**Greeting robot for bank lobbies**

**Who needs it**
- Bank branches want a wheeled robot, without arms, that meets visitors, talks with them and leads them to the right desk.
- Volume: 150 a year.

**Look**
- An upright figure with a head that turns.
- No joints, screws or sensor openings on the front of the body.

**Size and mass**
- Footprint at most 480 long x 550 wide; height 1.3 to 1.65 m.
- At most 50 kg, so that two people can lift it.

**Duty**
- Indoors on hard floors, in dry or humid air.
- 8 hours per charge at 24 V and 55 W average.
- At least 0.8 m/s; turns on the spot.
- Ramps of 1 in 12; door sills of 8 mm.
- Faces a visitor 50 degrees to either side within 1 s.

**People**
- A visitor leans on a shoulder: 400 N down, 140 mm from the middle.
- A visitor twists the head: 15 N m.
- It runs into a door stop: 200 N, just above the floor.
- It stays up when pushed level at the shoulders with a fifth of its weight.
- It stops when its skirt meets a person with 50 N, whichever way it travels.
- A finger caught at the head feels at most 50 N.

**Stopping**
- Emergency stop to IEC 60947-5-1 (22.5 mm panel hole) on the back. One failed contact must not keep a drive alive.
- With power lost on a level floor, it stops within 0.5 m.
- One person can then push it aside, even with a flat battery.

**Charging and service**
- Fits our dock: two contacts 20 mm apart, 33 mm above the floor, on a tongue that reaches 40 mm under the robot; 29 V, 3 A.
- The battery is changed with the robot standing and no leads to unplug.

# The design

## What the lobby asks of the structure

A tall figure on a small foot has to survive leaning, pushing and touching. I estimate 38 kg, or 373 N. The shoulders are about 1,230 mm up, so a push of a fifth of the weight needs feet 0.2 x 1,230 = 246 mm from the middle in every direction. The 480 mm length limit allows 240. Ballast doesn't help, because the required push grows with the weight. I therefore put the feet as far out as the skirt allows and report the shortfall. What must change: omni wheels replace the casters, which swing inward, and the shoulders sink to about 830, with the head still at the brief's 1.3 m or more. A 480 mm skirt holds such wheels about 207 out, of which the tilt on the driven wheels' springs takes about 17 and the mass behind the axle 6, so 184 are left for the 0.2 x 830 = 166 that the push needs; the climb over a sill has to be worked out first.

| Choice | Taken | Rejected, and why |
|---|---|---|
| Wheels | two driven wheels at mid-length, four casters at the corners | two driven wheels 120 behind the middle and one caster 160 ahead: the support edge passes 83 from the middle, so 25 N at the shoulders, square to that edge, tips it |
| Body | one hollow moulding | two formed halves: a joint shows |
| Touch sensing | the whole shell slides | a bumper strip: a joint shows across the front |
| Neck | hangs from the shell, guided by a column | fixed to the column: the shell's length scatters by 11 in all and swells by up to 9, which closes a 5 mm chin gap |

## Feet and drive

The casters pivot at x ±160, y ±170 with 18 trail. Swung inward they still stand at 142 and 152. The shoulder load at 140 falls 12 inside them.

Six wheels on a rigid frame would leave the driven pair hanging where a ramp begins: 320 / 4 / 12 = 6.7 mm. Each gearmotor therefore swings on a 10 mm pin and gives its wheel ±9.9 mm. A spring of 8.8 N/mm, compressed 17 mm, gives 150 N. With levers of 101 and 157, and the drive's own weight, about 117 N reaches each tyre.

- **Motor:** 60 W at 3,000 rpm is 0.191 N m. Through 25:1 at 90 % that is 4.3 N m, and a 150 mm wheel runs at 0.94 m/s.
- **Ramp:** 373 / 12 = 31 N, or 1.2 N m per wheel.
- **Sill:** a driven wheel asks 117 N x 33.7 mm = 3.9 N m. It needs a friction of 0.50; I count on 0.6. Each pair of casters carries about 70 N and asks 70 x 18.3 / 17 = 75 N, against 140 N of grip and 2 x 4.3 / 0.075 = 115 N from the motors.
- **Brake:** 0.08 x 25 = 2 N m per wheel, applied by springs. That is 53 N at the floor and stops the robot in 0.3 to 0.4 m.

The battery sits low behind the axle. A 3.2 kg steel bar under the motor controller balances most of it.

## A body that is also the bumper

The shell is rotomoulded PA6, 5 mm thick. This makes a closed hollow without a joint, and PA6 takes paint. The process asks for an even wall, round corners and sloping sides on the recesses; the openings are routed afterwards.

The hem slides on PTFE glides on four steel tabs. Two sprung switches hold it forward, and they open after 0.5 mm at 15 N each. With about 13 N of friction, a touch of 43 N should stop the robot. After 1 mm the hem lands on steel brackets, before the switches bottom at 1.5.

The leaning visitor's 400 N runs down the shell. Because it acts outside the tabs' line at y 100, each near tab takes 240 N. At the tab's outer bolt that gives 240 x 40 / 81 = 118 MPa, half the yield of S235.

## Holding the chin gap

Four posts hang the neck plate from the saddle between the shoulders, so the 5 mm gap doesn't depend on the shell's length. The plate slides on four shoulder screws on the column, 16 down and 18 up. The 50 x 50 x 2 column takes side loads and twist.

## Turning the head without pinching

A stepper of 0.2 N m drives the head through 24 and 60 teeth, giving about 0.48 N m. The head is about 2.4 kg, roughly 0.024 kg m². It reaches 90 degrees a second in 0.1 s and turns 50 degrees in about 0.7 s. A high-ratio servo would pinch harder and couldn't be turned back by hand.

Two 6905 bearings 51 apart carry the head. A twist of 15 N m ends on a 5 mm hardened pin at radius 38, with 395 N. The pin runs in an arc slot and stops the head at 63 degrees, which also saves the cables. Between head and shaft the hub's M5 screw takes the twist, with 15,000 / 15 = 1,000 N. The 3 mm dowel under the head only shows which way round the head goes. Its holes in the head are 5 wide: in 3.2 it would have 0.1 of play against the screws' 0.6, meet the load first and perhaps bend under 15,000 / 23 = 652 N.

## Power, stopping and sensing

- **Battery:** 24 V x 20 Ah / 55 W = 8.7 h. It slides onto a floating plug.
- **Emergency stop:** each of two contacts drops one of two relays in series, and either alone cuts all drives.
- **Brake release:** three 9 V blocks free the brakes while a button on the back is held.
- **Sensors:** a lidar looks out under the hem, above a steel guard. A depth sensor faces down from under the raised chest field, and three sonars watch astern.
- **Cables:** motor leads leave the bridge through grommets. Three head cables rise in the column and twist inside the 18 mm bore of the neck shaft.

## Pieces and processes for 150 a year

| Pieces | Material | Process |
|---|---|---|
| Body and head shells | PA6 | rotomoulded, routed, painted |
| Side panels | ABS | laser-cut, draped hot, painted |
| Face window | smoked acrylic | laser-cut, draped hot |
| Base plates, bridge, tabs, guard, battery holders | S235 | laser-cut, bent where needed, powder-coated |
| Column, swing frames | S235 | laser-cut and sawn, welded |
| Switch brackets, counterweight | S235 | sawn, drilled |
| Covers, deck, head frame | 5052 | laser-cut; the frame is bent |
| Neck housing, shaft, spacer, hub | 6061 | turned |
| Pan gear / pinion | 6061 / brass | turned, hobbed |
| Pivot bushes / pins | phosphor bronze / 303 | turned |
| Contact block | acetal | sawn, drilled |

Gearmotors, wheels, casters, bearings, stepper, battery, sensors and electronics are bought, except the control board, which is made for this robot.

## Assembly and service

The bridge comes first, then both drives, the two chassis halves, column, deck and neck. The harness is laid, the body is lowered over the frame, and the neck is drawn up to the saddle. Then come the head, the battery and the service panel.

The battery leaves through its rear door after four door screws and two clamp screws. The face window lifts off its magnets to reach the display. Wheels and motors come out from below. The computer needs the body off, which I accept as a workshop job.

## Check against the brief

| Target | Verdict |
|---|---|
| Size | met: 424 x 486 x 1,493, within 480 x 550 and 1,300 to 1,650 |
| 50 kg | 38 estimated; to be weighed |
| Clean front | no joint or screw: met; no opening: **missed** by one, the depth sensor's 12 mm hole in the underside of the chest field; as it finds steps down, I ask the buyer whether it may stay |
| 0.8 m/s, turns on the spot | met: 0.94 m/s |
| Ramp and sill | ramp met: 1.2 of 4.3 N m per wheel; sill to be tested, as it takes 3.9 of the 4.3 and a friction of 0.50 |
| 8 h at 24 V, 55 W | met when new: 8.7 h; ageing by a tenth uses up the margin, so a battery that holds less than 8 x 55 / 24 = 18.3 Ah must be replaced, or a larger one fitted from the start |
| Head 50 degrees in 1 s | met: about 0.7 s from straight ahead |
| 400 N on a shoulder | footing and tabs met: 12 mm inside the casters, 118 of 235 MPa in the tabs; the nylon shell isn't yet shown to hold: the stress in its shoulder, and in its hem over the glides, has to be worked out for moist PA6 |
| 15 N m on the head | met: the hardened stop pin bends at 395 x 7 / 12.3 = 225 MPa and yields above 1,000, and the hub's screw shears at 1,000 / 14.2 = 70 MPa, where class 8.8 bears about 370 |
| 200 N at a door stop | met at the middle of the guard's nose: 100 N x 46 mm twists each of the guard's feet, 22 x 3, to about 76 MPa of shear, against 136 at yield; nearer the nose's side one leg takes more, and that case is still to be calculated |
| Push of a fifth of the weight | **missed**: at most 373 x 136 / 1,230 = 41 N astern against 75, as the mass lies about 6 behind the axle |
| Touch of 50 N | ahead: 43 N estimated, to be tested; astern and while turning **missed**, as the switches feel only a push from ahead; strips of touch-sensing rubber that answer below 50 N must be let into the skirt's rear and flanks, where the shell swells too much for switches; how they pass the wheel arches and the battery door, and how they are wired, has to be worked out |
| Finger at the head | 15 to 30 N estimated; to be tested |
| Emergency stop | panel hole and place met; the circuit to be tested with each contact failed in turn |
| Stop within 0.5 m | 0.3 to 0.4 m estimated; to be tested |
| Pushed aside when dead | to be tested |
| Dock, battery change | met: the contacts' tips lie 26 mm in from the skirt's rear, within the tongue's reach; the battery has no leads |
| Dry or humid air | swelling met: with half its scatter the shell rises by 5.5 + 9 = 14.5 of the neck's 18; for its strength when moist, see the shoulder load |
| Talks with visitors | microphones and two speakers are in the head; hearing and being heard in a busy lobby are to be tested |

Other weak spots:
- After a touch at full speed the robot still rolls its braking distance, so the lidar has to slow it first. How slow, also astern and in turns, where the lidar doesn't see, has to be found by measuring the push on a dummy leg, as the hem gives only 1 mm and the strips little more.
- The lidar sees clearly only about 73 degrees to each side of straight ahead.
- A ramp reads as a wall, so each one is marked in the map when the robot is set up.

The model that follows still has the casters, the high shoulders and a skirt without the rubber strips. Its release waits for these three changes, for the open sums and tests and for the buyer's answer.

design.py (build123d, millimetres) builds the pieces and their assembly, and ends with product, the parts list, where each made piece names the folder of its shop programs. Its other words: bodies: what moves as one, the first standing still; joins: how the copies of a body hold; joints: a tree, each at 0 in the pose drawn; stops: copies that meet at the end of a range; couples: gears, screws, belts and cables; rolls: how it runs on the floor; springs: their two ends; cables: drawn only; order: each copy with the way it comes from, and how far; show: about six seconds of the product at work; along: threaded on before the wire is fixed; yearly: how many are made in a year; spec: the ratings, loads, sizes and flows of such a product; drives: what moves each axis. Part 1 of 3:

FILE: design.py
import functools
import math
from bisect import bisect

from build123d import *

# The robot faces +x; its left side is +y.

# Body shell
WALL = 5
HEM_Z = 45
BODY_ROWS = [  # height, back, front, half width, corner radius
    (30, 212, 212, 218, 45),
    (100, 210, 210, 216, 45),
    (200, 192, 192, 199, 46),
    (300, 152, 151, 165, 47),
    (400, 118, 115, 134, 48),
    (500, 95, 91, 116, 49),
    (620, 82, 78, 111, 50),
    (750, 87, 81, 122, 50),
    (870, 109, 94, 153, 50),
    (970, 129, 103, 173, 50),
    (1060, 134, 97, 176, 50),
    (1140, 115, 76, 170, 46),
    (1192, 87, 59, 163, 38),
    (1229, 53, 36, 151, 28),
    (1246, 22, 9, 131, 11),
]
BACK, FRONT, FLANK, CORNER = 1, 2, 3, 4
CROWN = 0.035  # rise of the front and the back over their half width
SHELL_EDGE, CREASE, SEAT_DRAFT = 10, 3, 60
ARCH_R, ARCH_Z, ARCH_Y, ARCH_EDGE = 155, 52, 243, 12
SADDLE_Z, SADDLE_HALF, SADDLE_LEAN, SADDLE_EDGE = 1156, 117, 14, 8  # the head turns in this saddle between the shoulders
BIB_LINE = [(126, 940), (106, 1060), (52, 1180)]  # x and z of the raised chest field
BIB_Z, BIB_HALF, BIB_DRAFT = 953, 72, 25
LEAF_TIP, LEAF_TIP_R = (7, 692), 2
LEAF_LINE = [(9, 768), (15, 847), (21, 907), (30, 962), (35, 1011), (33, 1068), (22, 1116), (5, 1147), (-17, 1157),
             (-40, 1146), (-54, 1112), (-60, 1055), (-59, 998), (-54, 937), (-44, 879), (-29, 816), (-13, 754)]
LEAF_T, TAPE_T, LEAF_GAP = 1, 1, 0.8  # the side panels lie flush in a recess, on foam tape that shears as the nylon swells
HEM_HOLE, HEM_HOLE_R = (366, 394), 25
HEM_RELIEFS = {  # size, corner radius and y of each
    "the left casters swing": ((392, 84), 34, 165),
    "the right casters swing": ((392, 84), 34, -165),
    "a wheel slides off its shaft": ((190, 454), HEM_HOLE_R, 0),
}
NECK_HOLE = 71
NAPE_PLANE = Plane((-124, 0, 1025), x_dir=(0, -1, 0), z_dir=(-1, 0, 0))  # a screwed cover over the neck drive carries the stop button
NAPE, NAPE_BOLTS = (150, 120), (136, 74)
STOP_AT, STOP_HOLE = (0, 10), 22.5  # IEC 60947-5-1 panel hole
RELEASE_AT, RELEASE_HOLE, RELEASE_DEPTH = (42, -22), 16, 24  # the brakes are off while this button is held
COVER_SLOT = 7  # the covers' screws sit in slots that point to the middle; 0.8 % of swell moves the farthest by 1.1
HATCH_LEAN = 21
HATCH_PLANE = Plane((-146, 0, 300), x_dir=(0, -1, 0), z_dir=(-1, 0, math.tan(math.radians(HATCH_LEAN))))
HATCH, HATCH_R, HATCH_T, HATCH_LEDGE, HATCH_BOLTS = (176, 156), 20, 2, 14, (162, 110)
DOOR_LEAN = 8.5
DOOR_PLANE = Plane((-196.5, 0, 133), x_dir=(0, -1, 0), z_dir=(-1, 0, math.tan(math.radians(DOOR_LEAN))))  # the battery slides out here
DOOR, DOOR_R, DOOR_HOLE, DOOR_HOLE_R, DOOR_BOLTS = (296, 126), 12, (284, 100), 6, (240, 113)
SONAR_TURN, SONAR_Z, SONAR_HOLE = 30, 120, 18  # flush in the rear corners of the skirt, turned outward
DEPTH_X, DEPTH_D = 111, 12  # a depth sensor looks down and ahead from under the chest field
DEPTH_PLANE = Plane((DEPTH_X, 0, BIB_Z - (BIB_LINE[0][0] - DEPTH_X) * math.tan(math.radians(BIB_DRAFT))), x_dir=(0, 1, 0), z_dir=(math.tan(math.radians(BIB_DRAFT)), 0, -1))

# Head
HEAD_WALL = 4
HEAD_Z, HEAD_HALF, HEAD_EDGE, CHIN_EDGE, CHEEK_R, CHEEK_Z = 1161, 117, 20, 6, 740, 1335
FACE_X, FACE_Z, FACE_R = 95, 1320, 520
BROW_Z, SKULL_LINE = 1420, [(-8, 1493), (-106, 1385), (-97, 1310), (-77, 1271), (-64, 1244)]
WINDOW_SIDE = [(62, 1185), (90, 1345), (79, 1449)]
WINDOW_R, WINDOW_T, WINDOW_LEDGE, WINDOW_GAP = 17, 3, 8, 1.2
WINDOW_MAGNETS, WINDOW_MAGNET_IN = (0.14, 0.5, 0.86), 3.5  # shares of each side, and how far in from it
MAGNET, KEEPER, MAGNET_HOLE, WINDOW_LIFT = (5, 3), (4, 1), 5.05, 0.1  # one in the shell, one on the window
FRAME_T, FRAME_X, FRAME_BACK, FRAME_HALF, FRAME_WIDE, FRAME_H = 3, 60, -32, 46, 70, 244
FRAME_Z = HEAD_Z + HEAD_WALL
DISPLAY_Z, DISPLAY_BOLTS = 1304, (126, 120)
CAMERA_Z, CAMERA_BOLTS, PLUG_SLOT = 1403, 76, (24, 12)
MIC_Z, MIC_BOLTS, MIC_PITCH, MIC_PORT = 1203, 68, 44, 1.5  # the microphones listen through two pinholes in the window
SPEAKER, SPEAKER_AT, SPEAKER_BOLTS, SPEAKER_HOLE = (70, 30, 17), (18, 66), 60, 3.6  # two boxed speakers on the head's floor
SOUND_SLOT, SOUND_PITCH = (44, 4), 7  # they speak through these and out of the gap under the chin

# Chassis, all
THIN_T, SKID_T, STEEL_T, HEAVY_T, PLATE_T = 2, 3, 4, 5, 6
EDGE_BREAK = 0.3  # on both faces of the rims of base plate and battery door, which a hand meets
PLATE, PLATE_R, PLATE_Z = (360, 394), 8, 69  # a front and a rear half, tied by the spine
PLATE_TOP = PLATE_Z + PLATE_T
MOTOR_SLOT, WHEEL_SLOT, WHEEL_SLOT_Y = 86, 164, 136
SPINE, SPINE_END, SPINE_GAP, SPINE_BOLT_Y = 32, 104, 1, 40
CABLE_HOLE, CABLE_HOLE_X = 16, 70
CASTER_AT, CASTER_BOLTS, CASTER_TRAIL, CASTER_D, CASTER_T = (160, 170), 38, 18, 50, 2.5  # under the skirt's corners: swung inward they still stand outside a load on the shoulder
CASTER_PLATE, CASTER_EAR = 50, 54
BRIDGE_IN, BRIDGE_FOOT, BRIDGE_LEN, ROOF_Z = 54, 86, 264, 190
BRIDGE_OUT, ROOF_TOP = BRIDGE_IN + HEAVY_T, ROOF_Z + HEAVY_T
BRIDGE_BOLT_X, BRIDGE_BOLT_YS, BRIDGE_WINDOW, BRIDGE_WINDOW_AT = 76, (68, 118), (64, 44), (62, 146)
LEAD_HOLE_AT, CLIP_Y, CLIP_H = (56, 151), 62, 7  # the motors' leads pass the front wall; the 24 V leads cross the roof
BAY_X = 130  # the battery's strap stands this far behind the axle, the motor controller this far ahead
BATTERY, BATTERY_X, BATTERY_PLAY = (116, 240, 92), -128, 1.5
BATTERY_NOTCH, BATTERY_PLUG, PLUG_BOLTS = (26, 48, 22), (42, 18), 28  # its nose slides onto a plug on the tray, so no lead moves with it
PLUG_PINS = [(-16, 6, 18), (-8, 4, 12), (0, 4, 12), (8, 4, 12), (16, 6, 18)]  # y, diameter and length: charge port, minus and plus between two guide pins
GRIP, GRIP_Z, GRIP_BAR = (22, 100, 54), 54, (4, 14)  # the handle in its tail
STRAP_BACK, STRAP_FRONT, STRAP_BOLT_Y = 36, 14, 142
LIP, LIP_ANGLE, LIP_W, SIDE_LIP_W, SIDE_LIP_Z = 12, 30, 160, 44, 62  # flared lips on strap and tray lead it in
TRAY_LEN, TRAY_RISE, TRAY_STOP = 72, 10, (60, 92)  # the tray lifts the battery over the bridge's foot and the door's sill
BATTERY_Z = PLATE_TOP + THIN_T + TRAY_RISE
PLUG_X, PLUG_Z = BATTERY_X + BATTERY[0] / 2, BATTERY_Z + BATTERY[2] - BATTERY_NOTCH[2] / 2
CLAMP_X, CLAMP_Z, CLAMP_W, CLAMP_BOLT_Y, CLINCH_HOLE = -172, 99, 20, 133, 5.4  # a bar across the strap's ears holds it on the plug
PAD, PAD_T, PAD_SQUEEZE, PAD_Y = (40, 20), 5, 1.5, 96
CLAMP_BAR_X = BATTERY_X - BATTERY[0] / 2 - PAD_T + PAD_SQUEEZE
WEIGHT, WEIGHT_X = (90, 304, 15), 134  # under the motor controller; it balances the battery about the axle
WEIGHT_TOP = PLATE_TOP + WEIGHT[2]
CONTROLLER_BOLTS = (70, 112)
NOSE_X, NOSE_BOLTS = 153, 20  # the lidar hangs here in front, the dock's contacts behind
LIDAR_BOLTS, RISER = 46.8, (56, 26, 10)
LIDAR_DROP, LIDAR_TILT = 9, 1.5  # its beam rises ahead, so pitch and an uneven floor don't cut its range
SKID_Z, SKID_NOSE, SKID_X, SKID_W, SKID_HALF, SKID_BOLT_Y = 20, 192, 124, 22, 30, 46  # its guard, whose legs stand in the tyres' shadows and whose nose peeps under the hem
DOCK_BLOCK, CONTACT_PITCH, CONTACT_Z, CONTACT_D = (38, 36, 45), 20, 33, 8
CONTACT_CORE, CONTACT_THREAD, CONTACT_TAP, SINK_D, RISER_SINK, DOCK_SINK = 6.8, 16, 19, 8, 6, 20.4

# Bumper, all. The whole body shell is the bumper: its hem slides on four tabs, and two sprung switches hold it forward.
TAB_Y, TAB_W, TAB_IN, TAB_OUT, TAB_END, TAB_BOLTS = 100, 36, 103, 174, 205, (113, 152)
HEM_BOLT_XS, HEM_SLEEVE, HEM_WASHER, HEM_INSERT_D, HEM_FLANGE = (196, -191), (8, 7), (15, 1.2), 6, (9, 1)
TAB_SLOT = (14, 10)  # the front sleeves rest at its outer end; the rear ones have 5 for swell (3.1) and stroke, and all have 1 to each side
GLIDE, GLIDE_T, GLIDE_AT = (16, 10), 1.5, (192, 12)
BUMP_Y, BUMP_Z, BUMP_D, BUMP_LEN, BUMP_STROKE, BUMP_NUT_H = 70, HEM_Z + WALL / 2, 8, 30, 1.5, 4
BUMP_TRAVEL = 1  # the hem lands on the brackets within the switches' stroke
BRACKET, BRACKET_T = (60, 30), 7  # rolled angle L 60 x 30 x 7 without its root and toe radii
BRACKET_W, BRACKET_OUT, BRACKET_BOLTS = 22, HEM_HOLE[0] / 2 - BUMP_TRAVEL, (130, 146)

# Drive wheels and suspension
WHEEL_D, WHEEL_W, TRACK = 150, 36, 340
AXLE_Z = WHEEL_D / 2
GEARHEAD_Y, GEARHEAD, GEARHEAD_UP, GEARHEAD_PCD, GEARHEAD_PILOT = 142, 80, 13, 94, 34
AXLE_D, AXLE_LEN, KEY, KEY_LEN = 15, 35, 5, 20  # DIN 6885 key
PIVOT_Y, PIVOT_Z, PIN_D, BUSH_D, SWING = 13, 96, 10, 14, 3.6
ARM_OUT, ARM_W, ARM_TAB, LUG_Z, LUG_W, LUG_LEN = 50, 24, 12, 140, 50, 44
SPRING_Y, SPRING_D, SPRING_WIRE, SPRING_COILS, SPRING_FITTED, SPRING_FREE = 114, 28, 3, 6, 42, 59
CROSS_TUBE, CROSS_TUBE_LEN = (18, 2), 2 * (ARM_OUT - HEAVY_T)
BUFFER, BUFFER_STUD, SEAT_D, SEAT_SPIGOT, SEAT_TAP, SEAT_DRILL = (20, 15), 8, 30, 20, 14, 18
SEAT_PILOT_H, SEAT_STEM = 5, 14
SEAT_Z = LUG_Z + SPRING_FITTED
SEAT_T = ROOF_Z - SEAT_Z
DROOP_PAD_AT = (48, 104)

# Column and electronics deck, all
TUBE, TUBE_WALL, TUBE_R = 50, 2, 4
FOOT, FOOT_BOLTS, GUSSET, CAP_Z = 100, 76, (23, 50), 1034
TUBE_Z = ROOF_TOP + HEAVY_T
CAP_TOP = CAP_Z + HEAVY_T
GROMMET_HOLE, GROMMET_ZS = 20, (350, 960)
HEAD_LEADS = {"video": (3.5, 3, 4.5), "hub": (-3, 3, 3.5), "display": (0, -4, 3)}  # x, y and diameter in the column and the neck
DECK, DECK_SLOT, DECK_POSTS, DECK_POST_LEN = (140, 300), 56, (72, 170), 60
DECK_Z = ROOF_TOP + DECK_POST_LEN
STANDOFF_LEN, STANDOFF_D = 10, 4.2
COMPUTER_Y, COMPUTER_BOLTS = 88, (120, 90)
COMPUTER_PORT_X, COMPUTER_PORT_Z = 58, 18
COMPUTER_PORTS = {"power": (1, -34), "board": (1, -18), "lidar": (1, -2), "hub": (1, 14), "video": (1, 32), "depth": (-1, 10)}  # front or back, y
BOARD, BOARD_R, BOARD_T, BOARD_Y, BOARD_BOLTS = (120, 110), 3, 1.6, -88, (110, 100)
BOARD_SOCKETS = {
    "fan": (-53, 39), "supply": (-53, 29), "dock": (-53, 18), "charger": (-53, 7), "battery": (-53, -4),
    "back sonar": (-53, -27), "left rear sonar": (-53, -39), "right rear sonar": (-40, -49),
    "computer": (53, 38), "relay": (53, 26), "motors": (53, -11.5),
    "stop": (-14, 47), "display": (0, 47), "servo": (11, 47), "link": (35, 47),
    "precharge": (-2, -48), "second relay": (10, -48), "left brake": (22, -48), "right brake": (33, -48),
    "left bumper": (53, -24), "right bumper": (53, -35), "release": (23, 47), "cells": (-53, -15.5),
}

# Neck, all. It hangs from the saddle and slides on the column, so the gap under the chin keeps its size however long the shell is.
NECK_POSTS, NECK_POST_LEN, NECK_PLATE_T, NECK_PLATE_EAR = (88, 44), 60, 6, 88
HOUSING_Z = SADDLE_Z - WALL - NECK_POST_LEN
NECK_PLATE_Z = HOUSING_Z - NECK_PLATE_T
GUIDES, GUIDE_POST_LEN, GUIDE_D, GUIDE_LEN, GUIDE_HOLE = 80, 30, 8, 40, 8.5  # 16 down and 18 up, for a shell that scatters by 11 and swells by up to 9
GUIDE_Z = CAP_TOP + GUIDE_POST_LEN
HOUSING_D, HOUSING_H, HOUSING_PILOT, PILOT_H, HOUSING_PCD, HOUSING_WAIST, HOUSING_CUP = 70, 68, 48, 3, 57, 38, 58
SHAFT_D, BEARING_D, BEARING_W, BEARING_SPAN, CABLE_BORE, RING_D = 25, 42, 9, 51, 18, 30  # bearing 6905
LOW_BEARING_Z = HOUSING_Z - PILOT_H
TOP_BEARING_Z = LOW_BEARING_Z + BEARING_SPAN
FLANGE_D, FLANGE_T, FLANGE_DROP, FLANGE_PCD, DOWEL_HOLE = 56, 8, 3, 46, 5  # the dowel has play, so that the hub's screw takes a twist
HUB_PILOT, HUB_PILOT_H, HUB_FLANGE_T, HUB_D, HUB_FLAT, HUB_SPOT = 36, HEAD_WALL + FRAME_T, 10, 40, 19, 11
SPIGOT_D, SPIGOT_H, SPIGOT_HOLE = RING_D - 0.04, 51, HUB_PILOT + 0.5
CROSS_Z = MIC_Z - HEAD_Z  # one screw across hub and spigot holds the head; a straight driver reaches it through the face
MODULE, GEAR_TEETH, PINION_TEETH, GEAR_W, GEAR_HUB, BACKLASH = 1.5, 60, 24, 8, 33, 0.1
SPACER_BORE, GEAR_BORE = SHAFT_D + 0.2, SHAFT_D + 0.04
GEAR_Z = LOW_BEARING_Z - 2 * GEAR_W
SHAFT_END_Z, THREAD_LEN, RELIEF_W, RELIEF_D = GEAR_Z - 12, 13, 3, 22.7
NECK_KEY, NECK_KEY_LEN, NECK_KEY_Z = 4, 10, GEAR_Z + 10
SERVO_Y = MODULE * (GEAR_TEETH + PINION_TEETH) / 2
SERVO_FACE, SERVO_LEN, SERVO_PITCH, SERVO_PILOT, SERVO_PILOT_H = 42, 38, 31, 22, 2  # NEMA 17
SERVO_SHAFT_D, SERVO_SHAFT_LEN, SERVO_FLAT, SERVO_HOLE, PINION_HUB = 5, 24, 2, SERVO_PILOT + 0.1, 16
PAN, PAN_STOP, STOP_PIN_R, STOP_PIN_D = 60, 63, 38, 5

# Service panel, across and up from its middle, all
FAN_AT, FAN_BOLTS, CELLS_AT, CELLS, CELLS_BOLTS = (-38, 27), 50, (38, 24), (58, 54, 30), 66
SWITCH_AT, SWITCH_HOLE, FUSE_AT, FUSE_HOLE = (-52, -38), (22, 30), (-16, -38), 12
SOCKET_AT, SOCKET_HOLE, REAR_SONAR_AT = (18, -38), 16, (52, -38)
SWITCH_DEPTH, BLADE_PITCH, FUSE_DEPTH, SOCKET_DEPTH, TAG_PITCH = 29, 14, 36, 24, 5

ON_BASE = (Align.CENTER, Align.CENTER, Align.MIN)
HANGING = (Align.CENTER, Align.CENTER, Align.MAX)
CLEARANCE = {3: 3.4, 4: 4.5, 5: 5.5, 6: 6.6}


def grid(across, along, at=(0, 0)):
    """The four corners of a bolt pattern."""
    return [(at[0] + i * across / 2, at[1] + j * along / 2) for i in (1, -1) for j in (1, -1)]


def polar(radius, angle):
    return radius * math.cos(math.radians(angle)), radius * math.sin(math.radians(angle))


def bolt_circle(pcd, start=45):
    return [polar(pcd / 2, start + 90 * k) for k in range(4)]


def pair(x, y):
    return [(x, y), (x, -y)]


def both_ends(spots):
    """Spots of the front half of the chassis, then their twins in the rear half."""
    return spots + [(-x, -y) for x, y in spots]


CASTER_SPOTS = both_ends(pair(*CASTER_AT))
CASTER_HOLES = [hole for spot in pair(*CASTER_AT) for hole in grid(CASTER_BOLTS, CASTER_BOLTS, spot)]
TAB_HOLES = [hole for x in TAB_BOLTS for hole in pair(x, TAB_Y)]
HEM_HOLES = [hole for x in HEM_BOLT_XS for hole in pair(x, TAB_Y)]
BRACKET_HOLES = [hole for x in BRACKET_BOLTS for hole in pair(x, BUMP_Y)]
SKID_HOLES = pair(SKID_X, SKID_BOLT_Y)
BRIDGE_HOLES = [hole for y in BRIDGE_BOLT_YS for hole in pair(BRIDGE_BOLT_X, y)]
SPINE_HOLES = both_ends(pair(BRIDGE_BOLT_X, SPINE_BOLT_Y))
STRAP_HOLES = pair(BAY_X, STRAP_BOLT_Y)
CONTROLLER_HOLES = grid(*CONTROLLER_BOLTS, (BAY_X, 0))
NOSE_HOLES = [(NOSE_X + side * NOSE_BOLTS / 2, 0) for side in (1, -1)]
GEARHEAD_HOLES = [(x, y + GEARHEAD_UP) for x, y in bolt_circle(GEARHEAD_PCD)]
COMPUTER_HOLES = grid(*COMPUTER_BOLTS, (0, COMPUTER_Y))
BOARD_HOLES = grid(*BOARD_BOLTS, (0, BOARD_Y))
DISPLAY_HOLES = grid(*DISPLAY_BOLTS, (0, DISPLAY_Z))
CAMERA_HOLES = [(side * CAMERA_BOLTS / 2, CAMERA_Z) for side in (1, -1)]
MIC_HOLES = [(side * MIC_BOLTS / 2, MIC_Z) for side in (1, -1)]
FACE_HOLES = DISPLAY_HOLES + CAMERA_HOLES + MIC_HOLES
DOWEL_AT = (-FLANGE_PCD / 2, 0)
SERVO_BOLTS = grid(SERVO_PITCH, SERVO_PITCH, (0, SERVO_Y))
SPEAKER_HOLES = grid(SPEAKER_BOLTS, 2 * SPEAKER_AT[1], (SPEAKER_AT[0], 0))
SOUND_SLOTS = [(x, y + k * SOUND_PITCH) for x, y in pair(*SPEAKER_AT) for k in (-1, 0, 1)]
CELLS_HOLES = [(CELLS_AT[0], CELLS_AT[1] + side * CELLS_BOLTS / 2) for side in (1, -1)]


# ---- The skin


@functools.cache
def guide(column, inset):
    """The smooth line through one column of the body's rows, moved inward by inset."""
    curve = Edge.make_spline([Vector(row[0], row[column]) for row in BODY_ROWS])
    spots = [curve.position_at(k / 400) + curve.tangent_at(k / 400).cross(Vector(0, 0, inset)) for k in range(401)]
    return [p.X for p in spots], [p.Y for p in spots]


def size_at(column, z, inset=0):
    heights, sizes = guide(column, inset)
    k = min(max(bisect(heights, z), 1), len(heights) - 1)
    return sizes[k - 1] + (sizes[k] - sizes[k - 1]) * (z - heights[k - 1]) / (heights[k] - heights[k - 1])


def body_section(z, inset):
    """Flat flanks, a crowned front and back, round corners."""
    back, front, half = (size_at(column, z, inset) for column in (BACK, FRONT, FLANK))
    rise = CROWN * min(half, front + back)
    with BuildSketch(Plane.XY.offset(z)) as section:
        with BuildLine():
            ThreePointArc((front - rise, -half), (front, 0), (front - rise, half))
            Line((front - rise, half), (rise - back, half))
            ThreePointArc((rise - back, half), (-back, 0), (rise - back, -half))
            Line((rise - back, -half), (front - rise, -half))
        make_face()
        fillet(section.vertices(), min(size_at(CORNER, z) - inset, 0.35 * (front + back)))
    return section.sketch


def wheel_arches(inset):
    with BuildPart() as part:
        with BuildSketch(Plane((0, 0, ARCH_Z), x_dir=(0, 0, -1), z_dir=(0, 1, 0))):
            Circle(ARCH_R - inset)
        extrude(amount=ARCH_Y - inset, both=True)
        fillet(part.edges().filter_by(GeomType.CIRCLE), ARCH_EDGE - inset)
    return part.part


def chest_field(inset):
    (front, _), _, (_, top) = BIB_LINE
    deep, draft = 100, math.radians(BIB_DRAFT)
    curve = Edge.make_three_point_arc(*BIB_LINE)
    with BuildPart() as part:
        for depth in (-2, deep):
            more = depth * math.tan(draft) - inset / math.cos(draft)
            with BuildSketch(Plane.YZ.offset(front - depth)):
                with Locations((0, top)):
                    Rectangle(2 * (BIB_HALF + more), top - BIB_Z + more, align=(Align.CENTER, Align.MAX))
        loft()
        with BuildSketch(Plane.XZ):
            with Locations(curve.arc_center):
                Circle(curve.radius - inset)
        extrude(amount=200, both=True, mode=Mode.INTERSECT)
        fillet([e for e in part.edges() if e.center().X > front - deep + 1 and e.center().Z < top - 1], SHELL_EDGE - inset)
    return part.part


def neck_saddle(grow):
    lean = math.radians(SADDLE_LEAN)
    foot = SADDLE_HALF + grow * (1 / math.cos(lean) - math.tan(lean))
    with BuildPart() as part:
        with BuildSketch(Plane.YZ) as section:
            with Locations((0, SADDLE_Z - grow)):
                Trapezoid(2 * (foot + 100 * math.tan(lean)), 100, 90 - SADDLE_LEAN, rotation=180, align=(Align.CENTER, Align.MAX))
            fillet(section.vertices().group_by(Axis.Y)[0], SADDLE_EDGE + grow)
        extrude(amount=150, both=True)
    return part.part


def leaf_outline(grow=0):
    x, z = LEAF_TIP
    with BuildSketch(Plane.XZ) as sketch:
        with BuildLine():
            edge = Spline((x + LEAF_TIP_R, z), *LEAF_LINE, (x - LEAF_TIP_R, z))
            TangentArc(edge @ 0, edge @ 1, tangent=-(edge % 0))
        make_face()
        if grow:
            offset(amount=grow)
    return sketch.sketch


def leaf(outer, inner, grow=0):
    """The outline cut from the layer between two depths under the right flank."""
    levels = range(650, 1191, 20)
    with BuildPart() as part:
        with BuildSketch(Plane.YZ):
            with BuildLine():
                a = Spline([(-size_at(FLANK, z, outer), z) for z in levels])
                b = Spline([(-size_at(FLANK, z, inner), z) for z in levels])
                Line(a @ 0, b @ 0)
                Line(a @ 1, b @ 1)
            make_face()
        extrude(amount=100, both=True)
        extrude(leaf_outline(grow), amount=250, dir=(0, -1, 0), mode=Mode.INTERSECT)
    return part.part


def sonar_planes():
    """On the skirt's rear corners, right and left, looking outward."""
    def skin(side, z):
        corner = body_section(z, 0).edges().sort_by_distance((-ARCH_Y, side * ARCH_Y, z))[0]
        return corner.arc_center + polar(corner.radius, 180 - side * SONAR_TURN)

    return [Plane(skin(side, SONAR_Z), z_dir=Vector(polar(1, 270 - side * SONAR_TURN)).cross(skin(side, SONAR_Z + 1) - skin(side, SONAR_Z - 1))) for side in (-1, 1)]


def flat_seat(plane, width, height, radius, grow):
    """A moulded recess with a flat floor on the plane and sloping sides."""
    more = grow * math.tan(math.radians(45 - SEAT_DRAFT / 2))
    with BuildPart() as part:
        with BuildSketch(plane.offset(-grow)):
            RectangleRounded(width + 2 * more, height + 2 * more, radius + more)
        extrude(amount=30, taper=-SEAT_DRAFT)
        fillet(part.faces().sort_by(Axis(plane.origin, plane.z_dir))[0].edges(), 1 + grow)
    return part.part


@functools.cache
def body_form(inset):
    """The body as moulded: its outside at inset 0, the room within at one wall."""
    top = BODY_ROWS[-1][0] - inset
    sections = [body_section(z, inset) for z in (*range(35, 1120, 40), *(top - drop for drop in (90, 66, 46, 30, 18, 9, 3, 0)))]
    with BuildPart() as part:
        loft(sections)
        add(wheel_arches(inset))
        split(bisect_by=Plane.XY.offset(HEM_Z - WALL + inset))
        fillet(part.faces().filter_by(GeomType.CYLINDER).edges().filter_by(GeomType.BSPLINE), CREASE + inset)
        split(bisect_by=Plane.XY.offset(HEM_Z + inset))
        fillet(part.faces().sort_by(Axis.Z)[0].edges(), SHELL_EDGE - inset)
        plain, field = part.part, chest_field(inset)
        add(field)
        fillet(new_edges(plain, field, combined=part.part), CREASE + inset)
        add(neck_saddle(inset), mode=Mode.SUBTRACT)
        saddle = [f for f in part.faces() if f.geom_type != GeomType.BSPLINE and f.center().Z > SADDLE_Z - inset - 1]
        fillet([e for f in saddle for e in f.edges() if e.geom_type != GeomType.LINE], SHELL_EDGE - inset)
        for seat in (flat_seat(HATCH_PLANE, HATCH[0] + 3, HATCH[1] + 3, HATCH_R + 1.5, inset), flat_seat(DOOR_PLANE, DOOR[0] + 3, DOOR[1] + 3, DOOR_R + 1.5, inset),
                     flat_seat(NAPE_PLANE, NAPE[0] + 3, NAPE[1] + 3, HATCH_R + 1.5, inset)):
            plain = part.part
            add(seat, mode=Mode.SUBTRACT)
            fillet(new_edges(plain, seat, combined=part.part), SHELL_EDGE - inset)
    return part.part


def make_body_shell():
    with BuildPart() as part:
        add(body_form(0))
        add(body_form(WALL), mode=Mode.SUBTRACT)
        with BuildSketch(Plane.XY.offset(HEM_Z)):
            RectangleRounded(*HEM_HOLE, HEM_HOLE_R)
            for size, radius, y in HEM_RELIEFS.values():
                with Locations((0, y)):
                    RectangleRounded(*size, radius)
            with Locations(HEM_HOLES):
                Circle(HEM_INSERT_D / 2)
        with BuildSketch(Plane.XY.offset(SADDLE_Z - WALL)):
            Circle(NECK_HOLE / 2)
            with Locations(grid(*NECK_POSTS)):
                Circle(CLEARANCE[4] / 2)
        for plane, (wide, high), bolts in ((HATCH_PLANE, HATCH, HATCH_BOLTS), (NAPE_PLANE, NAPE, NAPE_BOLTS)):
            with BuildSketch(plane.offset(-WALL)):
                RectangleRounded(wide - 2 * HATCH_LEDGE, high - 2 * HATCH_LEDGE, HATCH_R - HATCH_LEDGE)
                with Locations(grid(*bolts)):
                    Circle(2.5)  # M4 inserts
        with BuildSketch(DOOR_PLANE.offset(-WALL)):
            RectangleRounded(*DOOR_HOLE, DOOR_HOLE_R)
            with Locations(grid(*DOOR_BOLTS)):
                Circle(2.5)  # M4 inserts
        with BuildSketch(*sonar_planes()):
            Circle(SONAR_HOLE / 2)
        with BuildSketch(DEPTH_PLANE):
            Circle(DEPTH_D / 2)
        extrude(amount=WALL + 2, both=True, mode=Mode.SUBTRACT)
        recess = leaf(-WALL, LEAF_T + TAPE_T, LEAF_GAP)
        add([recess, recess.mirror(Plane.XZ)], mode=Mode.SUBTRACT)
    return part.part


def make_right_side_panel():
    with BuildPart() as part:
        add(leaf(0, LEAF_T))
    return part.part


def make_left_side_panel():
    with BuildPart() as part:
        add(make_right_side_panel())
        mirror(about=Plane.XZ, mode=Mode.REPLACE)
    return part.part


def make_right_panel_tape():
    with BuildPart() as part:
        add(leaf(LEAF_T, LEAF_T + TAPE_T))
    return part.part


def make_left_panel_tape():
    with BuildPart() as part:
        add(make_right_panel_tape())
        mirror(about=Plane.XZ, mode=Mode.REPLACE)
    return part.part


def face_x(z):
    return FACE_X - FACE_R + math.sqrt(FACE_R**2 - (z - FACE_Z) ** 2)


def face_barrel(depth):
    """All that lies deeper than this behind the curve of the face."""
    with BuildPart() as part:
        with BuildSketch(Plane((FACE_X - FACE_R, 0, FACE_Z), x_dir=(-1, 0, 0), z_dir=(0, 1, 0))):
            Circle(FACE_R - depth)
        extrude(amount=2 * HEAD_HALF, both=True)
    return part.part


def window_outline(grow=0):
    with BuildSketch(Plane.YZ) as sketch:
        with BuildLine():
            left = ThreePointArc(*WINDOW_SIDE)
            right = ThreePointArc(*[(-y, z) for y, z in WINDOW_SIDE])
            Line(left @ 0, right @ 0)
            Line(left @ 1, right @ 1)
        make_face()
        fillet(sketch.vertices(), WINDOW_R)
        if grow:
            offset(amount=grow)
    return sketch.sketch


def window_magnet_planes():
    """On the back of the window, looking outward."""
    edge, back, planes = Edge.make_three_point_arc(*WINDOW_SIDE), FACE_R - WINDOW_T, []
    for share in WINDOW_MAGNETS:
        y, z, _ = edge @ share - (edge % share).cross(Vector(0, 0, WINDOW_MAGNET_IN))
        out = Vector(math.sqrt(back**2 - (z - FACE_Z) ** 2), 0, z - FACE_Z)
        planes += [Plane(Vector(FACE_X - FACE_R, side * y, FACE_Z) + out, x_dir=(0, 1, 0), z_dir=out) for side in (1, -1)]
    return planes


def microphone_ports():
    """On the face of the window, looking outward."""
    back = Vector(math.sqrt((FACE_R - WINDOW_T) ** 2 - (MIC_Z - FACE_Z) ** 2), 0, MIC_Z - FACE_Z)
    return [Plane(Vector(FACE_X - FACE_R, side * MIC_PITCH / 2, FACE_Z) + back.normalized() * FACE_R, x_dir=(0, 1, 0), z_dir=back) for side in (1, -1)]


def window_recess(grow):
    with BuildPart() as part:
        extrude(window_outline(WINDOW_GAP + grow), amount=FACE_X + 20, dir=(1, 0, 0))
        add(face_barrel(WINDOW_T + WINDOW_LIFT + grow), mode=Mode.SUBTRACT)
        if grow:
            fillet(part.faces().sort_by(Axis.X)[0].edges(), grow)
    return part.part


@functools.cache
def head_form(inset):
    """The head as moulded: its outside at inset 0, the room within at one wall."""
    low = HEAD_Z - 20
    with BuildPart() as part:
        with BuildSketch(Plane.XZ):
            with BuildLine():
                curve = ThreePointArc(*((face_x(z), z) for z in (low, FACE_Z, BROW_Z)))
                for point in SKULL_LINE:
                    curve = TangentArc(curve @ 1, point, tangent=curve % 1)
                nape = Line(curve @ 1, curve @ 1 + (curve % 1) * (SKULL_LINE[-1][1] - low))
                Line(nape @ 1, (face_x(low), low))
            make_face()
            if inset:
                offset(amount=-inset)
        extrude(amount=HEAD_HALF + 5, both=True)
        for side in (-1, 1):
            with Locations((0, side * (HEAD_HALF - CHEEK_R), CHEEK_Z)):
                Sphere(CHEEK_R - inset, mode=Mode.INTERSECT)
        fillet([e for e in part.faces().filter_by(GeomType.SPHERE).edges() if e.center().Z > HEAD_Z], HEAD_EDGE - inset)
        split(bisect_by=Plane.XY.offset(HEAD_Z + inset))
        fillet(part.faces().sort_by(Axis.Z)[0].edges(), CHIN_EDGE - inset)
        add(window_recess(inset), mode=Mode.SUBTRACT)
    return part.part


def make_head_shell():
    with BuildPart() as part:
        add(head_form(0))
        add(head_form(HEAD_WALL), mode=Mode.SUBTRACT)
        extrude(window_outline(-WINDOW_LEDGE), amount=FACE_X + 20, dir=(1, 0, 0), mode=Mode.SUBTRACT)
        with BuildSketch(Plane.XY.offset(HEAD_Z)):
            Circle(SPIGOT_HOLE / 2)
            with Locations(bolt_circle(FLANGE_PCD)):
                Circle(CLEARANCE[4] / 2)
            with Locations(DOWEL_AT):
                Circle(DOWEL_HOLE / 2)
            with Locations(SPEAKER_HOLES):
                Circle(SPEAKER_HOLE / 2)
            with Locations(SOUND_SLOTS):
                SlotOverall(*SOUND_SLOT)
        with BuildSketch(*window_magnet_planes()):
            Circle(MAGNET_HOLE / 2)
        extrude(amount=HEAD_WALL + 1, both=True, mode=Mode.SUBTRACT)
    return part.part


def make_face_window():
    with BuildPart() as blank:
        extrude(window_outline(), amount=FACE_X + 20, dir=(1, 0, 0))
        add(face_barrel(WINDOW_T), mode=Mode.SUBTRACT)
    with BuildPart() as part:
        thicken(blank.faces().sort_by(Axis.X)[0], amount=-WINDOW_T)
        with Locations(microphone_ports()):
            Hole(MIC_PORT / 2, WINDOW_T + 1)
    return part.part


# ---- Sheet metal, all


def bent_section(plane, thickness, *points):
    """A strip along a line of bends; the inside radius is one thickness."""
    ways = [(Vector(b) - Vector(a)).normalized() for a, b in zip(points, points[1:])]
    sides = [way.cross(Vector(0, 0, thickness / 2)) for way in ways]
    shifts = [sides[0], *((a + b) / (1 + u.dot(v)) for a, b, u, v in zip(sides, sides[1:], ways, ways[1:])), sides[-1]]
    with BuildSketch(plane) as sketch:
        Polygon(*(Vector(p) + s for p, s in zip(points, shifts)), *(Vector(p) - s for p, s in zip(points[::-1], shifts[::-1])), align=None)
        for point, shift, before, after in zip(points[1:], shifts[1:], ways, ways[1:]):
            for way, radius in ((1, thickness), (-1, 2 * thickness)):
                corner = Vector(point) + (after - before).normalized() * (way * shift.length)
                fillet(sketch.vertices().sort_by_distance(corner)[0], radius)
    return sketch.sketch


def flared_lip(plane, level, way):
    """At the mouth of the battery's bay, in section: it leans out to that side."""
    root, (run, rise) = -STRAP_BACK - THIN_T, polar(LIP, LIP_ANGLE)
    return bent_section(plane, THIN_T, (0, level), (root, level), (root - run, level + way * rise))


def cover_slots(bolts):
    with BuildSketch() as sketch:
        for x, y in grid(*bolts):
            with Locations((x, y)):
                SlotOverall(COVER_SLOT, CLEARANCE[4], rotation=math.degrees(math.atan2(y, x)))
    return sketch.sketch


def short_edges(part, axis, length):
    return part.edges().filter_by(axis).filter_by(lambda e: abs(e.length - length) < 1e-3)


def make_base_plate():
    """One half of the chassis. Either half comes out downward, with all that it carries, while the body stays on."""
    ear_x, ear_y = CASTER_AT[0] + CASTER_EAR / 2, CASTER_AT[1] - CASTER_EAR / 2
    half = [(BRIDGE_FOOT + SPINE_GAP, SPINE_END / 2 + SPINE_GAP), (MOTOR_SLOT / 2, SPINE_END / 2 + SPINE_GAP), (MOTOR_SLOT / 2, WHEEL_SLOT_Y),
            (WHEEL_SLOT / 2, WHEEL_SLOT_Y), (WHEEL_SLOT / 2, PLATE[1] / 2), (ear_x, PLATE[1] / 2), (ear_x, ear_y), (PLATE[0] / 2, ear_y - ear_x + PLATE[0] / 2)]
    with BuildPart() as part:
        with BuildSketch() as outline:
            Polygon(*[(x, -y) for x, y in half], *half[::-1], align=None)
            fillet(outline.vertices().filter_by(lambda v: v.X < BAY_X), 3)
            fillet(outline.vertices().filter_by(lambda v: v.X > BAY_X), PLATE_R)
        extrude(amount=PLATE_T)
        with Locations(CASTER_HOLES + TAB_HOLES + STRAP_HOLES + BRACKET_HOLES):
            Hole(5 / 2)
        with Locations(CONTROLLER_HOLES + NOSE_HOLES + SKID_HOLES):
            Hole(4 / 2)
        with Locations(BRIDGE_HOLES):
            Hole(CLEARANCE[5] / 2)
    return part.part


def make_spine():
    """Runs between the motors and ties the feet of the bridge."""
    with BuildPart() as part:
        with BuildSketch() as outline:
            Rectangle(2 * BRIDGE_FOOT, SPINE_END)
            with GridLocations(0, SPINE + SPINE_END, 1, 2):
                Rectangle(MOTOR_SLOT, SPINE_END, mode=Mode.SUBTRACT)
            fillet(outline.vertices(), 4)
            with GridLocations(2 * CABLE_HOLE_X, 0, 2, 1):
                Circle(CABLE_HOLE / 2, mode=Mode.SUBTRACT)
        extrude(amount=PLATE_T)
        with Locations(SPINE_HOLES):
            Hole(CLEARANCE[5] / 2)
    return part.part


def make_shell_tab():
    """Hangs under the base plate; the body slides on its foot."""
    half = STEEL_T / 2
    foot = HEM_Z - GLIDE_T - PLATE_Z - half
    section = bent_section(Plane.XZ, STEEL_T, (TAB_IN, -half), (TAB_OUT - half, -half), (TAB_OUT - half, foot), (TAB_END, foot))
    with BuildPart() as part:
        extrude(section, amount=TAB_W / 2, both=True)
        fillet(short_edges(part, Axis.Z, STEEL_T), 5)
        with Locations([(x, 0) for x in TAB_BOLTS]):
            Hole(CLEARANCE[5] / 2)
        with BuildSketch(Plane.XY.offset(foot)):
            with Locations((HEM_BOLT_XS[0] + (HEM_SLEEVE[0] - TAB_SLOT[0]) / 2, 0)):
                RectangleRounded(*TAB_SLOT, 3)
        extrude(amount=half, both=True, mode=Mode.SUBTRACT)
    return part.part


def make_switch_bracket():
    """Holds a bump switch against the inner edge of the hem; its outer face is the shell's end stop."""
    foot, leg = BRACKET
    with BuildPart() as part:
        with BuildSketch(Plane.XZ):
            Polygon((0, 0), (foot, 0), (foot, BRACKET_T), (BRACKET_T, BRACKET_T), (BRACKET_T, leg), (0, leg), align=None)
        extrude(amount=BRACKET_W / 2, both=True)
        with Locations([(BRACKET_OUT - x, 0) for x in BRACKET_BOLTS]):
            Hole(CLEARANCE[5] / 2)
        with Locations(Plane.YZ * Pos(0, PLATE_Z - BUMP_Z)):
            Hole(BUMP_D / 2)
    return part.part


def make_lidar_guard():
    """A stirrup with a tongue that lies under the lidar and reaches out ahead of it: what passes under the hem meets steel."""
    half, end = SKID_T / 2, SKID_BOLT_Y + 8
    leg, floor = SKID_HALF + half, SKID_Z - PLATE_Z + half
    section = bent_section(Plane.YZ, SKID_T, (-end, -half), (-leg, -half), (-leg, floor), (leg, floor), (leg, -half), (end, -half))
    with BuildPart() as part:
        extrude(section, amount=SKID_W / 2, both=True)
        fillet(short_edges(part, Axis.Z, SKID_T), 5)
        with BuildSketch(Plane.XY.offset(floor)) as tongue:
            Rectangle(SKID_NOSE - SKID_X, 2 * (SKID_HALF - SKID_T - 1), align=(Align.MIN, Align.CENTER))
            fillet(tongue.vertices().group_by(Axis.X)[-1], 15)
        extrude(amount=half, both=True)
        with Locations(pair(0, SKID_BOLT_Y)):
            Hole(CLEARANCE[4] / 2)
    return part.part


def make_counterweight():
    """Clamped to the front plate by the screws of controller and relays; it takes the controller's heat too."""
    with BuildPart() as part:
        with Locations((WEIGHT_X, 0)):
            Box(*WEIGHT, align=ON_BASE)
        with Locations(CONTROLLER_HOLES):
            Hole(CLEARANCE[4] / 2)
        with Locations(STRAP_HOLES + TAB_HOLES + BRACKET_HOLES):
            Hole(CLEARANCE[5] / 2)  # the relays' screws, and room for the tips of those from below
    return part.part


def make_motor_bridge():
    """Spans both drives: their pivots are in its walls, their springs under its roof and the column on top."""
    half, roof = HEAVY_T / 2, ROOF_Z - PLATE_TOP + HEAVY_T / 2
    wall = BRIDGE_IN + half
    section = bent_section(Plane.XZ, HEAVY_T, (-BRIDGE_FOOT, half), (-wall, half), (-wall, roof), (wall, roof), (wall, half), (BRIDGE_FOOT, half))
    with BuildPart() as part:
        extrude(section, amount=BRIDGE_LEN / 2, both=True)
        with BuildSketch(Plane.YZ):
            RectangleRounded(44, 22, 0.5)  # clears the cable holes
            with Locations([(side * PIVOT_Y, PIVOT_Z - PLATE_TOP) for side in (1, -1)]):
                Circle(PIN_D / 2)
        extrude(amount=BRIDGE_FOOT + 1, both=True, mode=Mode.SUBTRACT)
        with BuildSketch(Plane.YZ.offset(-BRIDGE_OUT)):
            with Locations([(side * BRIDGE_WINDOW_AT[0], BRIDGE_WINDOW_AT[1] - PLATE_TOP) for side in (1, -1)]):
                RectangleRounded(*BRIDGE_WINDOW, 12)  # reach the motors' plugs
        with BuildSketch(Plane.YZ.offset(BRIDGE_IN)):
            with Locations([(side * LEAD_HOLE_AT[0], LEAD_HOLE_AT[1] - PLATE_TOP) for side in (1, -1)]):
                Circle(GROMMET_HOLE / 2)
        extrude(amount=HEAVY_T, mode=Mode.SUBTRACT)
        fillet(short_edges(part, Axis.Z, HEAVY_T).filter_by(lambda e: abs(e.center().X) > BRIDGE_FOOT - 1), 5)
        with Locations(both_ends(BRIDGE_HOLES) + SPINE_HOLES + grid(FOOT_BOLTS, FOOT_BOLTS)):
            Hole(5 / 2)
        with Locations(grid(*DECK_POSTS)):
            Hole(4 / 2)
        with GridLocations(0, 2 * SPRING_Y, 1, 2):
            Hole(CLEARANCE[6] / 2)
    return part.part


def make_swing_plate():
    """Carries one gearmotor. Z runs out along the axle from the gearhead's face, Y is up."""
    half = STEEL_T / 2
    lug = LUG_Z - AXLE_Z - half
    top = bent_section(Plane.YZ, STEEL_T, (GEARHEAD / 2, half), (lug, half), (lug, -LUG_LEN))
    with BuildPart() as part:
        with BuildSketch() as outline:
            with Locations((0, GEARHEAD_UP - 1)):
                Rectangle(GEARHEAD + 2, GEARHEAD + 4)
            with Locations((0, PIVOT_Z - AXLE_Z)):
                Rectangle(2 * (ARM_OUT + 6), ARM_W + 8)
            fillet(outline.vertices(), 5)
        extrude(amount=STEEL_T)
        extrude(top, amount=LUG_W / 2, both=True)
        fillet(short_edges(part, Axis.Y, STEEL_T).filter_by(lambda e: abs(e.center().Z + LUG_LEN) < 1), 10)
        with BuildSketch():
            Circle(GEARHEAD_PILOT / 2 + 0.2)
            Rectangle(GEARHEAD_PILOT + 0.4, GEARHEAD, align=(Align.CENTER, Align.MAX))  # the gearmotor is changed from below
            with Locations(GEARHEAD_HOLES):
                Circle(CLEARANCE[6] / 2)
            with Locations([(way * (ARM_OUT - HEAVY_T / 2), PIVOT_Z - AXLE_Z) for way in (1, -1)]):
                Rectangle(HEAVY_T + 0.3, ARM_TAB + 0.3)  # locates an arm for welding
        extrude(amount=STEEL_T, mode=Mode.SUBTRACT)
        with Locations(Plane.XZ.offset(-lug) * Pos(0, SPRING_Y - GEARHEAD_Y)):
            Hole(6 / 2, STEEL_T)
    return part.part


def make_swing_arm():
    reach = GEARHEAD_Y - PIVOT_Y
    with BuildPart() as part:
        with BuildSketch():
            Circle(ARM_W / 2)
            Rectangle(reach, ARM_W, align=(Align.MIN, Align.CENTER))
            Rectangle(reach + STEEL_T, ARM_TAB, align=(Align.MIN, Align.CENTER))
        extrude(amount=HEAVY_T)
        Hole(BUSH_D / 2)
    return part.part


def make_cross_tube():
    """Welded between the eyes of two arms, so that they bear the wheel's pull as a closed frame."""
    outside, wall = CROSS_TUBE
    with BuildPart() as part:
        Cylinder(outside / 2, CROSS_TUBE_LEN)
        Hole(outside / 2 - wall)
    return part.part


def make_battery_tray():
    """The battery slides in over its lip and along its floor, up to the tongue that carries the plug."""
    half, end = THIN_T / 2, STRAP_BOLT_Y + 9
    leg, floor, stop = BATTERY[1] / 2 - half, TRAY_RISE + half, BAY_X + PLUG_X + half
    section = bent_section(Plane.YZ, THIN_T, (-end, half), (-leg, half), (-leg, floor), (leg, floor), (leg, half), (end, half))
    tongue = bent_section(Plane.XZ, THIN_T, (0, floor), (stop, floor), (stop, floor + TRAY_STOP[1]))
    with BuildPart() as part:
        extrude(section, amount=TRAY_LEN / 2, both=True)
        fillet(short_edges(part, Axis.Z, THIN_T), 5)
        extrude(tongue, amount=TRAY_STOP[0] / 2, both=True)
        fillet(short_edges(part, Axis.X, THIN_T).group_by(Axis.Z)[-1], 8)
        extrude(flared_lip(Plane.XZ, floor, -1), amount=LIP_W / 2, both=True)
        with Locations([Plane.YZ.offset(stop) * Pos(side * PLUG_BOLTS / 2, PLUG_Z - PLATE_TOP) for side in (1, -1)]):
            Hole(CLEARANCE[4] / 2, THIN_T)
        with GridLocations(0, 2 * STRAP_BOLT_Y, 1, 2):
            Hole(CLEARANCE[5] / 2)
    return part.part


def make_battery_strap():
    """Stays screwed down: it leads the battery in and keeps it on the tray. Its two ears take the clamp."""
    half, end = THIN_T / 2, STRAP_BOLT_Y + 9
    leg, top = BATTERY[1] / 2 + BATTERY_PLAY + half, TRAY_RISE + BATTERY[2] + BATTERY_PLAY + half
    ear_x, ear_z = BAY_X + CLAMP_X + half, CLAMP_Z - PLATE_TOP - THIN_T
    section = bent_section(Plane.YZ.offset(-STRAP_BACK), THIN_T, (-end, half), (-leg, half), (-leg, top), (leg, top), (leg, half), (end, half))
    with BuildPart() as part:
        extrude(section, amount=STRAP_BACK + STRAP_FRONT, dir=(1, 0, 0))
        fillet(short_edges(part, Axis.Z, THIN_T), 5)
        extrude(flared_lip(Plane.XZ, top, 1), amount=LIP_W / 2, both=True)
        for side in (1, -1):
            extrude(flared_lip(Plane.XY.offset(SIDE_LIP_Z), side * leg, side), amount=SIDE_LIP_W / 2, both=True)
            extrude(bent_section(Plane.XY.offset(ear_z), THIN_T, (0, side * leg), (ear_x, side * leg), (ear_x, side * (CLAMP_BOLT_Y + 9))), amount=CLAMP_W / 2, both=True)
            with Locations(Plane.YZ.offset(ear_x) * Pos(side * CLAMP_BOLT_Y, ear_z)):
                Hole(CLINCH_HOLE / 2, THIN_T)
        with GridLocations(0, 2 * STRAP_BOLT_Y, 1, 2):
            Hole(CLEARANCE[5] / 2)
    return part.part

def make_battery_clamp():
    """Screwed to the strap's ears; its pads press the battery against the tray's tongue."""
    half, end = THIN_T / 2, CLAMP_BOLT_Y + 6
    leg, top = BATTERY[1] / 2 + BATTERY_PLAY + half, CLAMP_X - CLAMP_BAR_X + half
    section = bent_section(Plane.YZ, THIN_T, (-end, half), (-leg, half), (-leg, top), (leg, top), (leg, half), (end, half))
    with BuildPart() as part:
        extrude(section, amount=CLAMP_W / 2, both=True)
        fillet(short_edges(part, Axis.Z, THIN_T), 5)
        with Locations(pair(0, CLAMP_BOLT_Y)):
            Hole(CLEARANCE[4] / 2)
    return part.part


def make_battery_pad():
    with BuildPart() as part:
        with BuildSketch():
            RectangleRounded(*PAD, 4)
        extrude(amount=PAD_T)
    return part.part


def make_battery_door():
    with BuildPart() as part:
        with BuildSketch():
            RectangleRounded(*DOOR, DOOR_R)
            add(cover_slots(DOOR_BOLTS), mode=Mode.SUBTRACT)
        extrude(amount=HATCH_T)
    return part.part


def make_neck_cover():
    with BuildPart() as part:
        with BuildSketch():
            RectangleRounded(*NAPE, HATCH_R)
            add(cover_slots(NAPE_BOLTS), mode=Mode.SUBTRACT)
        extrude(amount=HATCH_T)
        for spot, d in ((STOP_AT, STOP_HOLE), (RELEASE_AT, RELEASE_HOLE + 0.3)):
            with Locations(spot):
                Hole(d / 2)
    return part.part


def make_column_foot():
    with BuildPart() as part:
        with BuildSketch():
            RectangleRounded(FOOT, FOOT, 8)
            Circle(10, mode=Mode.SUBTRACT)  # vents and drains the tube
        extrude(amount=HEAVY_T)
        with Locations(grid(FOOT_BOLTS, FOOT_BOLTS)):
            Hole(CLEARANCE[5] / 2)
    return part.part


def make_column_tube():
    with BuildPart() as part:
        with BuildSketch():
            RectangleRounded(TUBE, TUBE, TUBE_R)
            RectangleRounded(TUBE - 2 * TUBE_WALL, TUBE - 2 * TUBE_WALL, TUBE_R - TUBE_WALL, mode=Mode.SUBTRACT)
        extrude(amount=CAP_Z - TUBE_Z)
        with Locations([Plane.XZ * Pos(0, z - TUBE_Z) for z in GROMMET_ZS]):
            Hole(GROMMET_HOLE / 2)
    return part.part


def make_column_gusset():
    wide, high = GUSSET
    with BuildPart() as part:
        with BuildSketch():
            Polygon((6, 0), (wide, 0), (wide, 6), (6, high), (0, high), (0, 6), align=None)
        extrude(amount=STEEL_T / 2, both=True)
    return part.part


def make_column_cap():
    with BuildPart() as part:
        with BuildSketch():
            RectangleRounded(FOOT, FOOT, 10)
            Circle(GROMMET_HOLE / 2, mode=Mode.SUBTRACT)
        extrude(amount=HEAVY_T)
        with Locations(grid(GUIDES, GUIDES)):
            Hole(6 / 2)
    return part.part


def make_deck():
    with BuildPart() as part:
        with BuildSketch() as outline:
            Rectangle(*DECK)
            with Locations((-DECK_SLOT / 2, 0)):
                Rectangle(DECK[0], DECK_SLOT, align=(Align.MIN, Align.CENTER), mode=Mode.SUBTRACT)
            fillet(outline.vertices(), 5)
            with Locations((0, COMPUTER_Y), (0, BOARD_Y)):
                SlotOverall(80, 30, rotation=90, mode=Mode.SUBTRACT)  # cooling air
        extrude(amount=THIN_T)
        with Locations(grid(*DECK_POSTS)):
            Hole(CLEARANCE[4] / 2)
        with Locations(COMPUTER_HOLES + BOARD_HOLES):
            Hole(STANDOFF_D / 2)
    return part.part


def make_service_panel():
    with BuildPart() as part:
        with BuildSketch():
            RectangleRounded(*HATCH, HATCH_R)
            for k in range(-3, 4):
                with Locations((FAN_AT[0], FAN_AT[1] + 7 * k)):
                    SlotOverall(2 * math.sqrt(27**2 - (7 * k) ** 2), 4, mode=Mode.SUBTRACT)
            add(cover_slots(HATCH_BOLTS), mode=Mode.SUBTRACT)
            with Locations(SWITCH_AT):
                Rectangle(*SWITCH_HOLE, mode=Mode.SUBTRACT)
        extrude(amount=HATCH_T)
        for spots, d in ((grid(FAN_BOLTS, FAN_BOLTS, FAN_AT) + CELLS_HOLES, CLEARANCE[3]), ([FUSE_AT], FUSE_HOLE + 0.3), ([SOCKET_AT], SOCKET_HOLE + 0.3), ([REAR_SONAR_AT], SONAR_HOLE)):
            with Locations(spots):
                Hole(d / 2)
    return part.part


def make_head_frame():
    half = FRAME_T / 2
    section = bent_section(Plane.XZ, FRAME_T, (FRAME_BACK, half), (FRAME_X - half, half), (FRAME_X - half, FRAME_H))
    middle = DISPLAY_Z - FRAME_Z
    with BuildPart() as part:
        extrude(section, amount=FRAME_HALF, both=True)
        with BuildSketch(Plane.YZ.offset(FRAME_X)):
            with Locations((0, middle)):
                RectangleRounded(2 * FRAME_WIDE, DISPLAY_BOLTS[1] + 16, 8)
        extrude(amount=-FRAME_T)
        fillet(short_edges(part, Axis.X, FRAME_T).group_by(Axis.Z)[-1], 5)
        fillet(short_edges(part, Axis.Z, FRAME_T).group_by(Axis.X)[0], 15)
        with BuildSketch(Plane.YZ.offset(FRAME_X)):
            with Locations((0, middle)):
                RectangleRounded(84, 120, 10)  # takes the display's driver board
            with Locations([(y, z - FRAME_Z) for y, z in FACE_HOLES]):
                Circle(STANDOFF_D / 2)
            with Locations((0, CAMERA_Z - FRAME_Z - 4), (0, MIC_Z - FRAME_Z)):
                SlotOverall(*PLUG_SLOT)  # pass the plugs of camera and microphones, and the hub's screw
        extrude(amount=-FRAME_T, mode=Mode.SUBTRACT)
        with BuildSketch():
            Circle(HUB_PILOT / 2 + 0.1)
            with Locations(bolt_circle(FLANGE_PCD)):
                Circle(CLEARANCE[4] / 2)
            with Locations(DOWEL_AT):
                Circle(DOWEL_HOLE / 2)
        extrude(amount=FRAME_T, mode=Mode.SUBTRACT)
    return part.part


# ---- Turned and milled pieces, all

PIN_GRIP, PIN_END, CLIP_GROOVE, CLIP_GROOVE_W = 2 * BRIDGE_OUT + 1, 4, 8, 1.1
PIN_PLAY, BUSH_PRESS, BUSH_FLANGE_D, BUSH_FLANGE = 0.08, 0.05, 20, BRIDGE_IN - ARM_OUT - 0.5
SHAFT_LEN = HEAD_Z + SPIGOT_H - SHAFT_END_Z
LIDAR_SEAT = Pos(0, 0, -LIDAR_DROP) * Rot(0, -LIDAR_TILT, 0)


def rims(part, d):
    """The round edges of one diameter, from the lowest up."""
    return part.edges().filter_by(GeomType.CIRCLE).filter_by(lambda e: abs(2 * e.radius - d) < 1e-3).sort_by(Axis.Z)


def make_pivot_pin():
    with BuildPart() as part:
        Cylinder((PIN_D - PIN_PLAY) / 2, PIN_GRIP + 2 * PIN_END)
        chamfer(rims(part, PIN_D - PIN_PLAY), 0.8)
        with BuildSketch(*(Plane.XY.offset(side * (PIN_GRIP + CLIP_GROOVE_W) / 2) for side in (1, -1))):
            Circle(PIN_D)
            Circle(CLIP_GROOVE / 2, mode=Mode.SUBTRACT)  # grooves for DIN 6799 8 clips
        extrude(amount=CLIP_GROOVE_W / 2, both=True, mode=Mode.SUBTRACT)
    return part.part


def make_pivot_bush():
    with BuildPart() as part:
        Cylinder(BUSH_FLANGE_D / 2, BUSH_FLANGE, align=ON_BASE)
        Cylinder((BUSH_D + BUSH_PRESS) / 2, HEAVY_T, align=HANGING)
        Hole(PIN_D / 2)
        chamfer([rims(part, BUSH_D + BUSH_PRESS)[0], rims(part, PIN_D)[0]], 0.4)
    return part.part


def make_spring_seat():
    """Screwed under the bridge's roof; a short pilot centres the spring, and the stem, which is the bump stop, leaves it room to lean."""
    with BuildPart() as part:
        Cylinder(SEAT_D / 2, SEAT_T, align=ON_BASE)
        Cylinder(BUFFER[0] / 2, SEAT_PILOT_H, align=HANGING)
        Cylinder(SEAT_STEM / 2, SEAT_SPIGOT, align=HANGING)
        chamfer([rims(part, d)[0] for d in (BUFFER[0], SEAT_STEM)], 0.8)
        with Locations((0, 0, SEAT_T)):
            Hole(6 / 2, SEAT_TAP)
            Hole(5 / 2, SEAT_DRILL)
    return part.part


def make_spring():
    with BuildPart() as part:
        Cylinder(SPRING_D / 2, SPRING_FITTED, align=ON_BASE)
        Hole(SPRING_D / 2 - SPRING_WIRE)
    return part.part


def make_lidar_riser():
    with BuildPart() as part:
        Box(*RISER, align=HANGING)
        with Locations(Plane.XY.offset(-RISER[2]).rotated((180, 0, 0))):
            with GridLocations(NOSE_BOLTS, 0, 2, 1):
                CounterBoreHole(CLEARANCE[4] / 2, SINK_D / 2, RISER_SINK)
        split(bisect_by=Plane(LIDAR_SEAT))
        with Locations(LIDAR_SEAT):
            with GridLocations(LIDAR_BOLTS, 0, 2, 1):
                Hole(3 / 2)
    return part.part


def make_contact_block():
    """Holds the two sprung charging contacts that meet the dock."""
    with BuildPart() as part:
        Box(*DOCK_BLOCK, align=HANGING)
        with Locations(Plane.XY.offset(-DOCK_BLOCK[2]).rotated((180, 0, 0))):
            with GridLocations(NOSE_BOLTS, 0, 2, 1):
                CounterBoreHole(CLEARANCE[4] / 2, SINK_D / 2, DOCK_SINK)
        with Locations([Plane.YZ.offset(-DOCK_BLOCK[0] / 2) * Pos(side * CONTACT_PITCH / 2, CONTACT_Z - PLATE_Z) for side in (1, -1)]):
            Hole(CONTACT_CORE / 2)
            Cylinder(CONTACT_D / 2, CONTACT_TAP, align=ON_BASE, mode=Mode.SUBTRACT)
    return part.part


STOP_SLOT_R, DOWEL_PRESS = 3, 0.03
STOP_SLOT = PAN_STOP - math.degrees((STOP_SLOT_R - STOP_PIN_D / 2) / STOP_PIN_R)
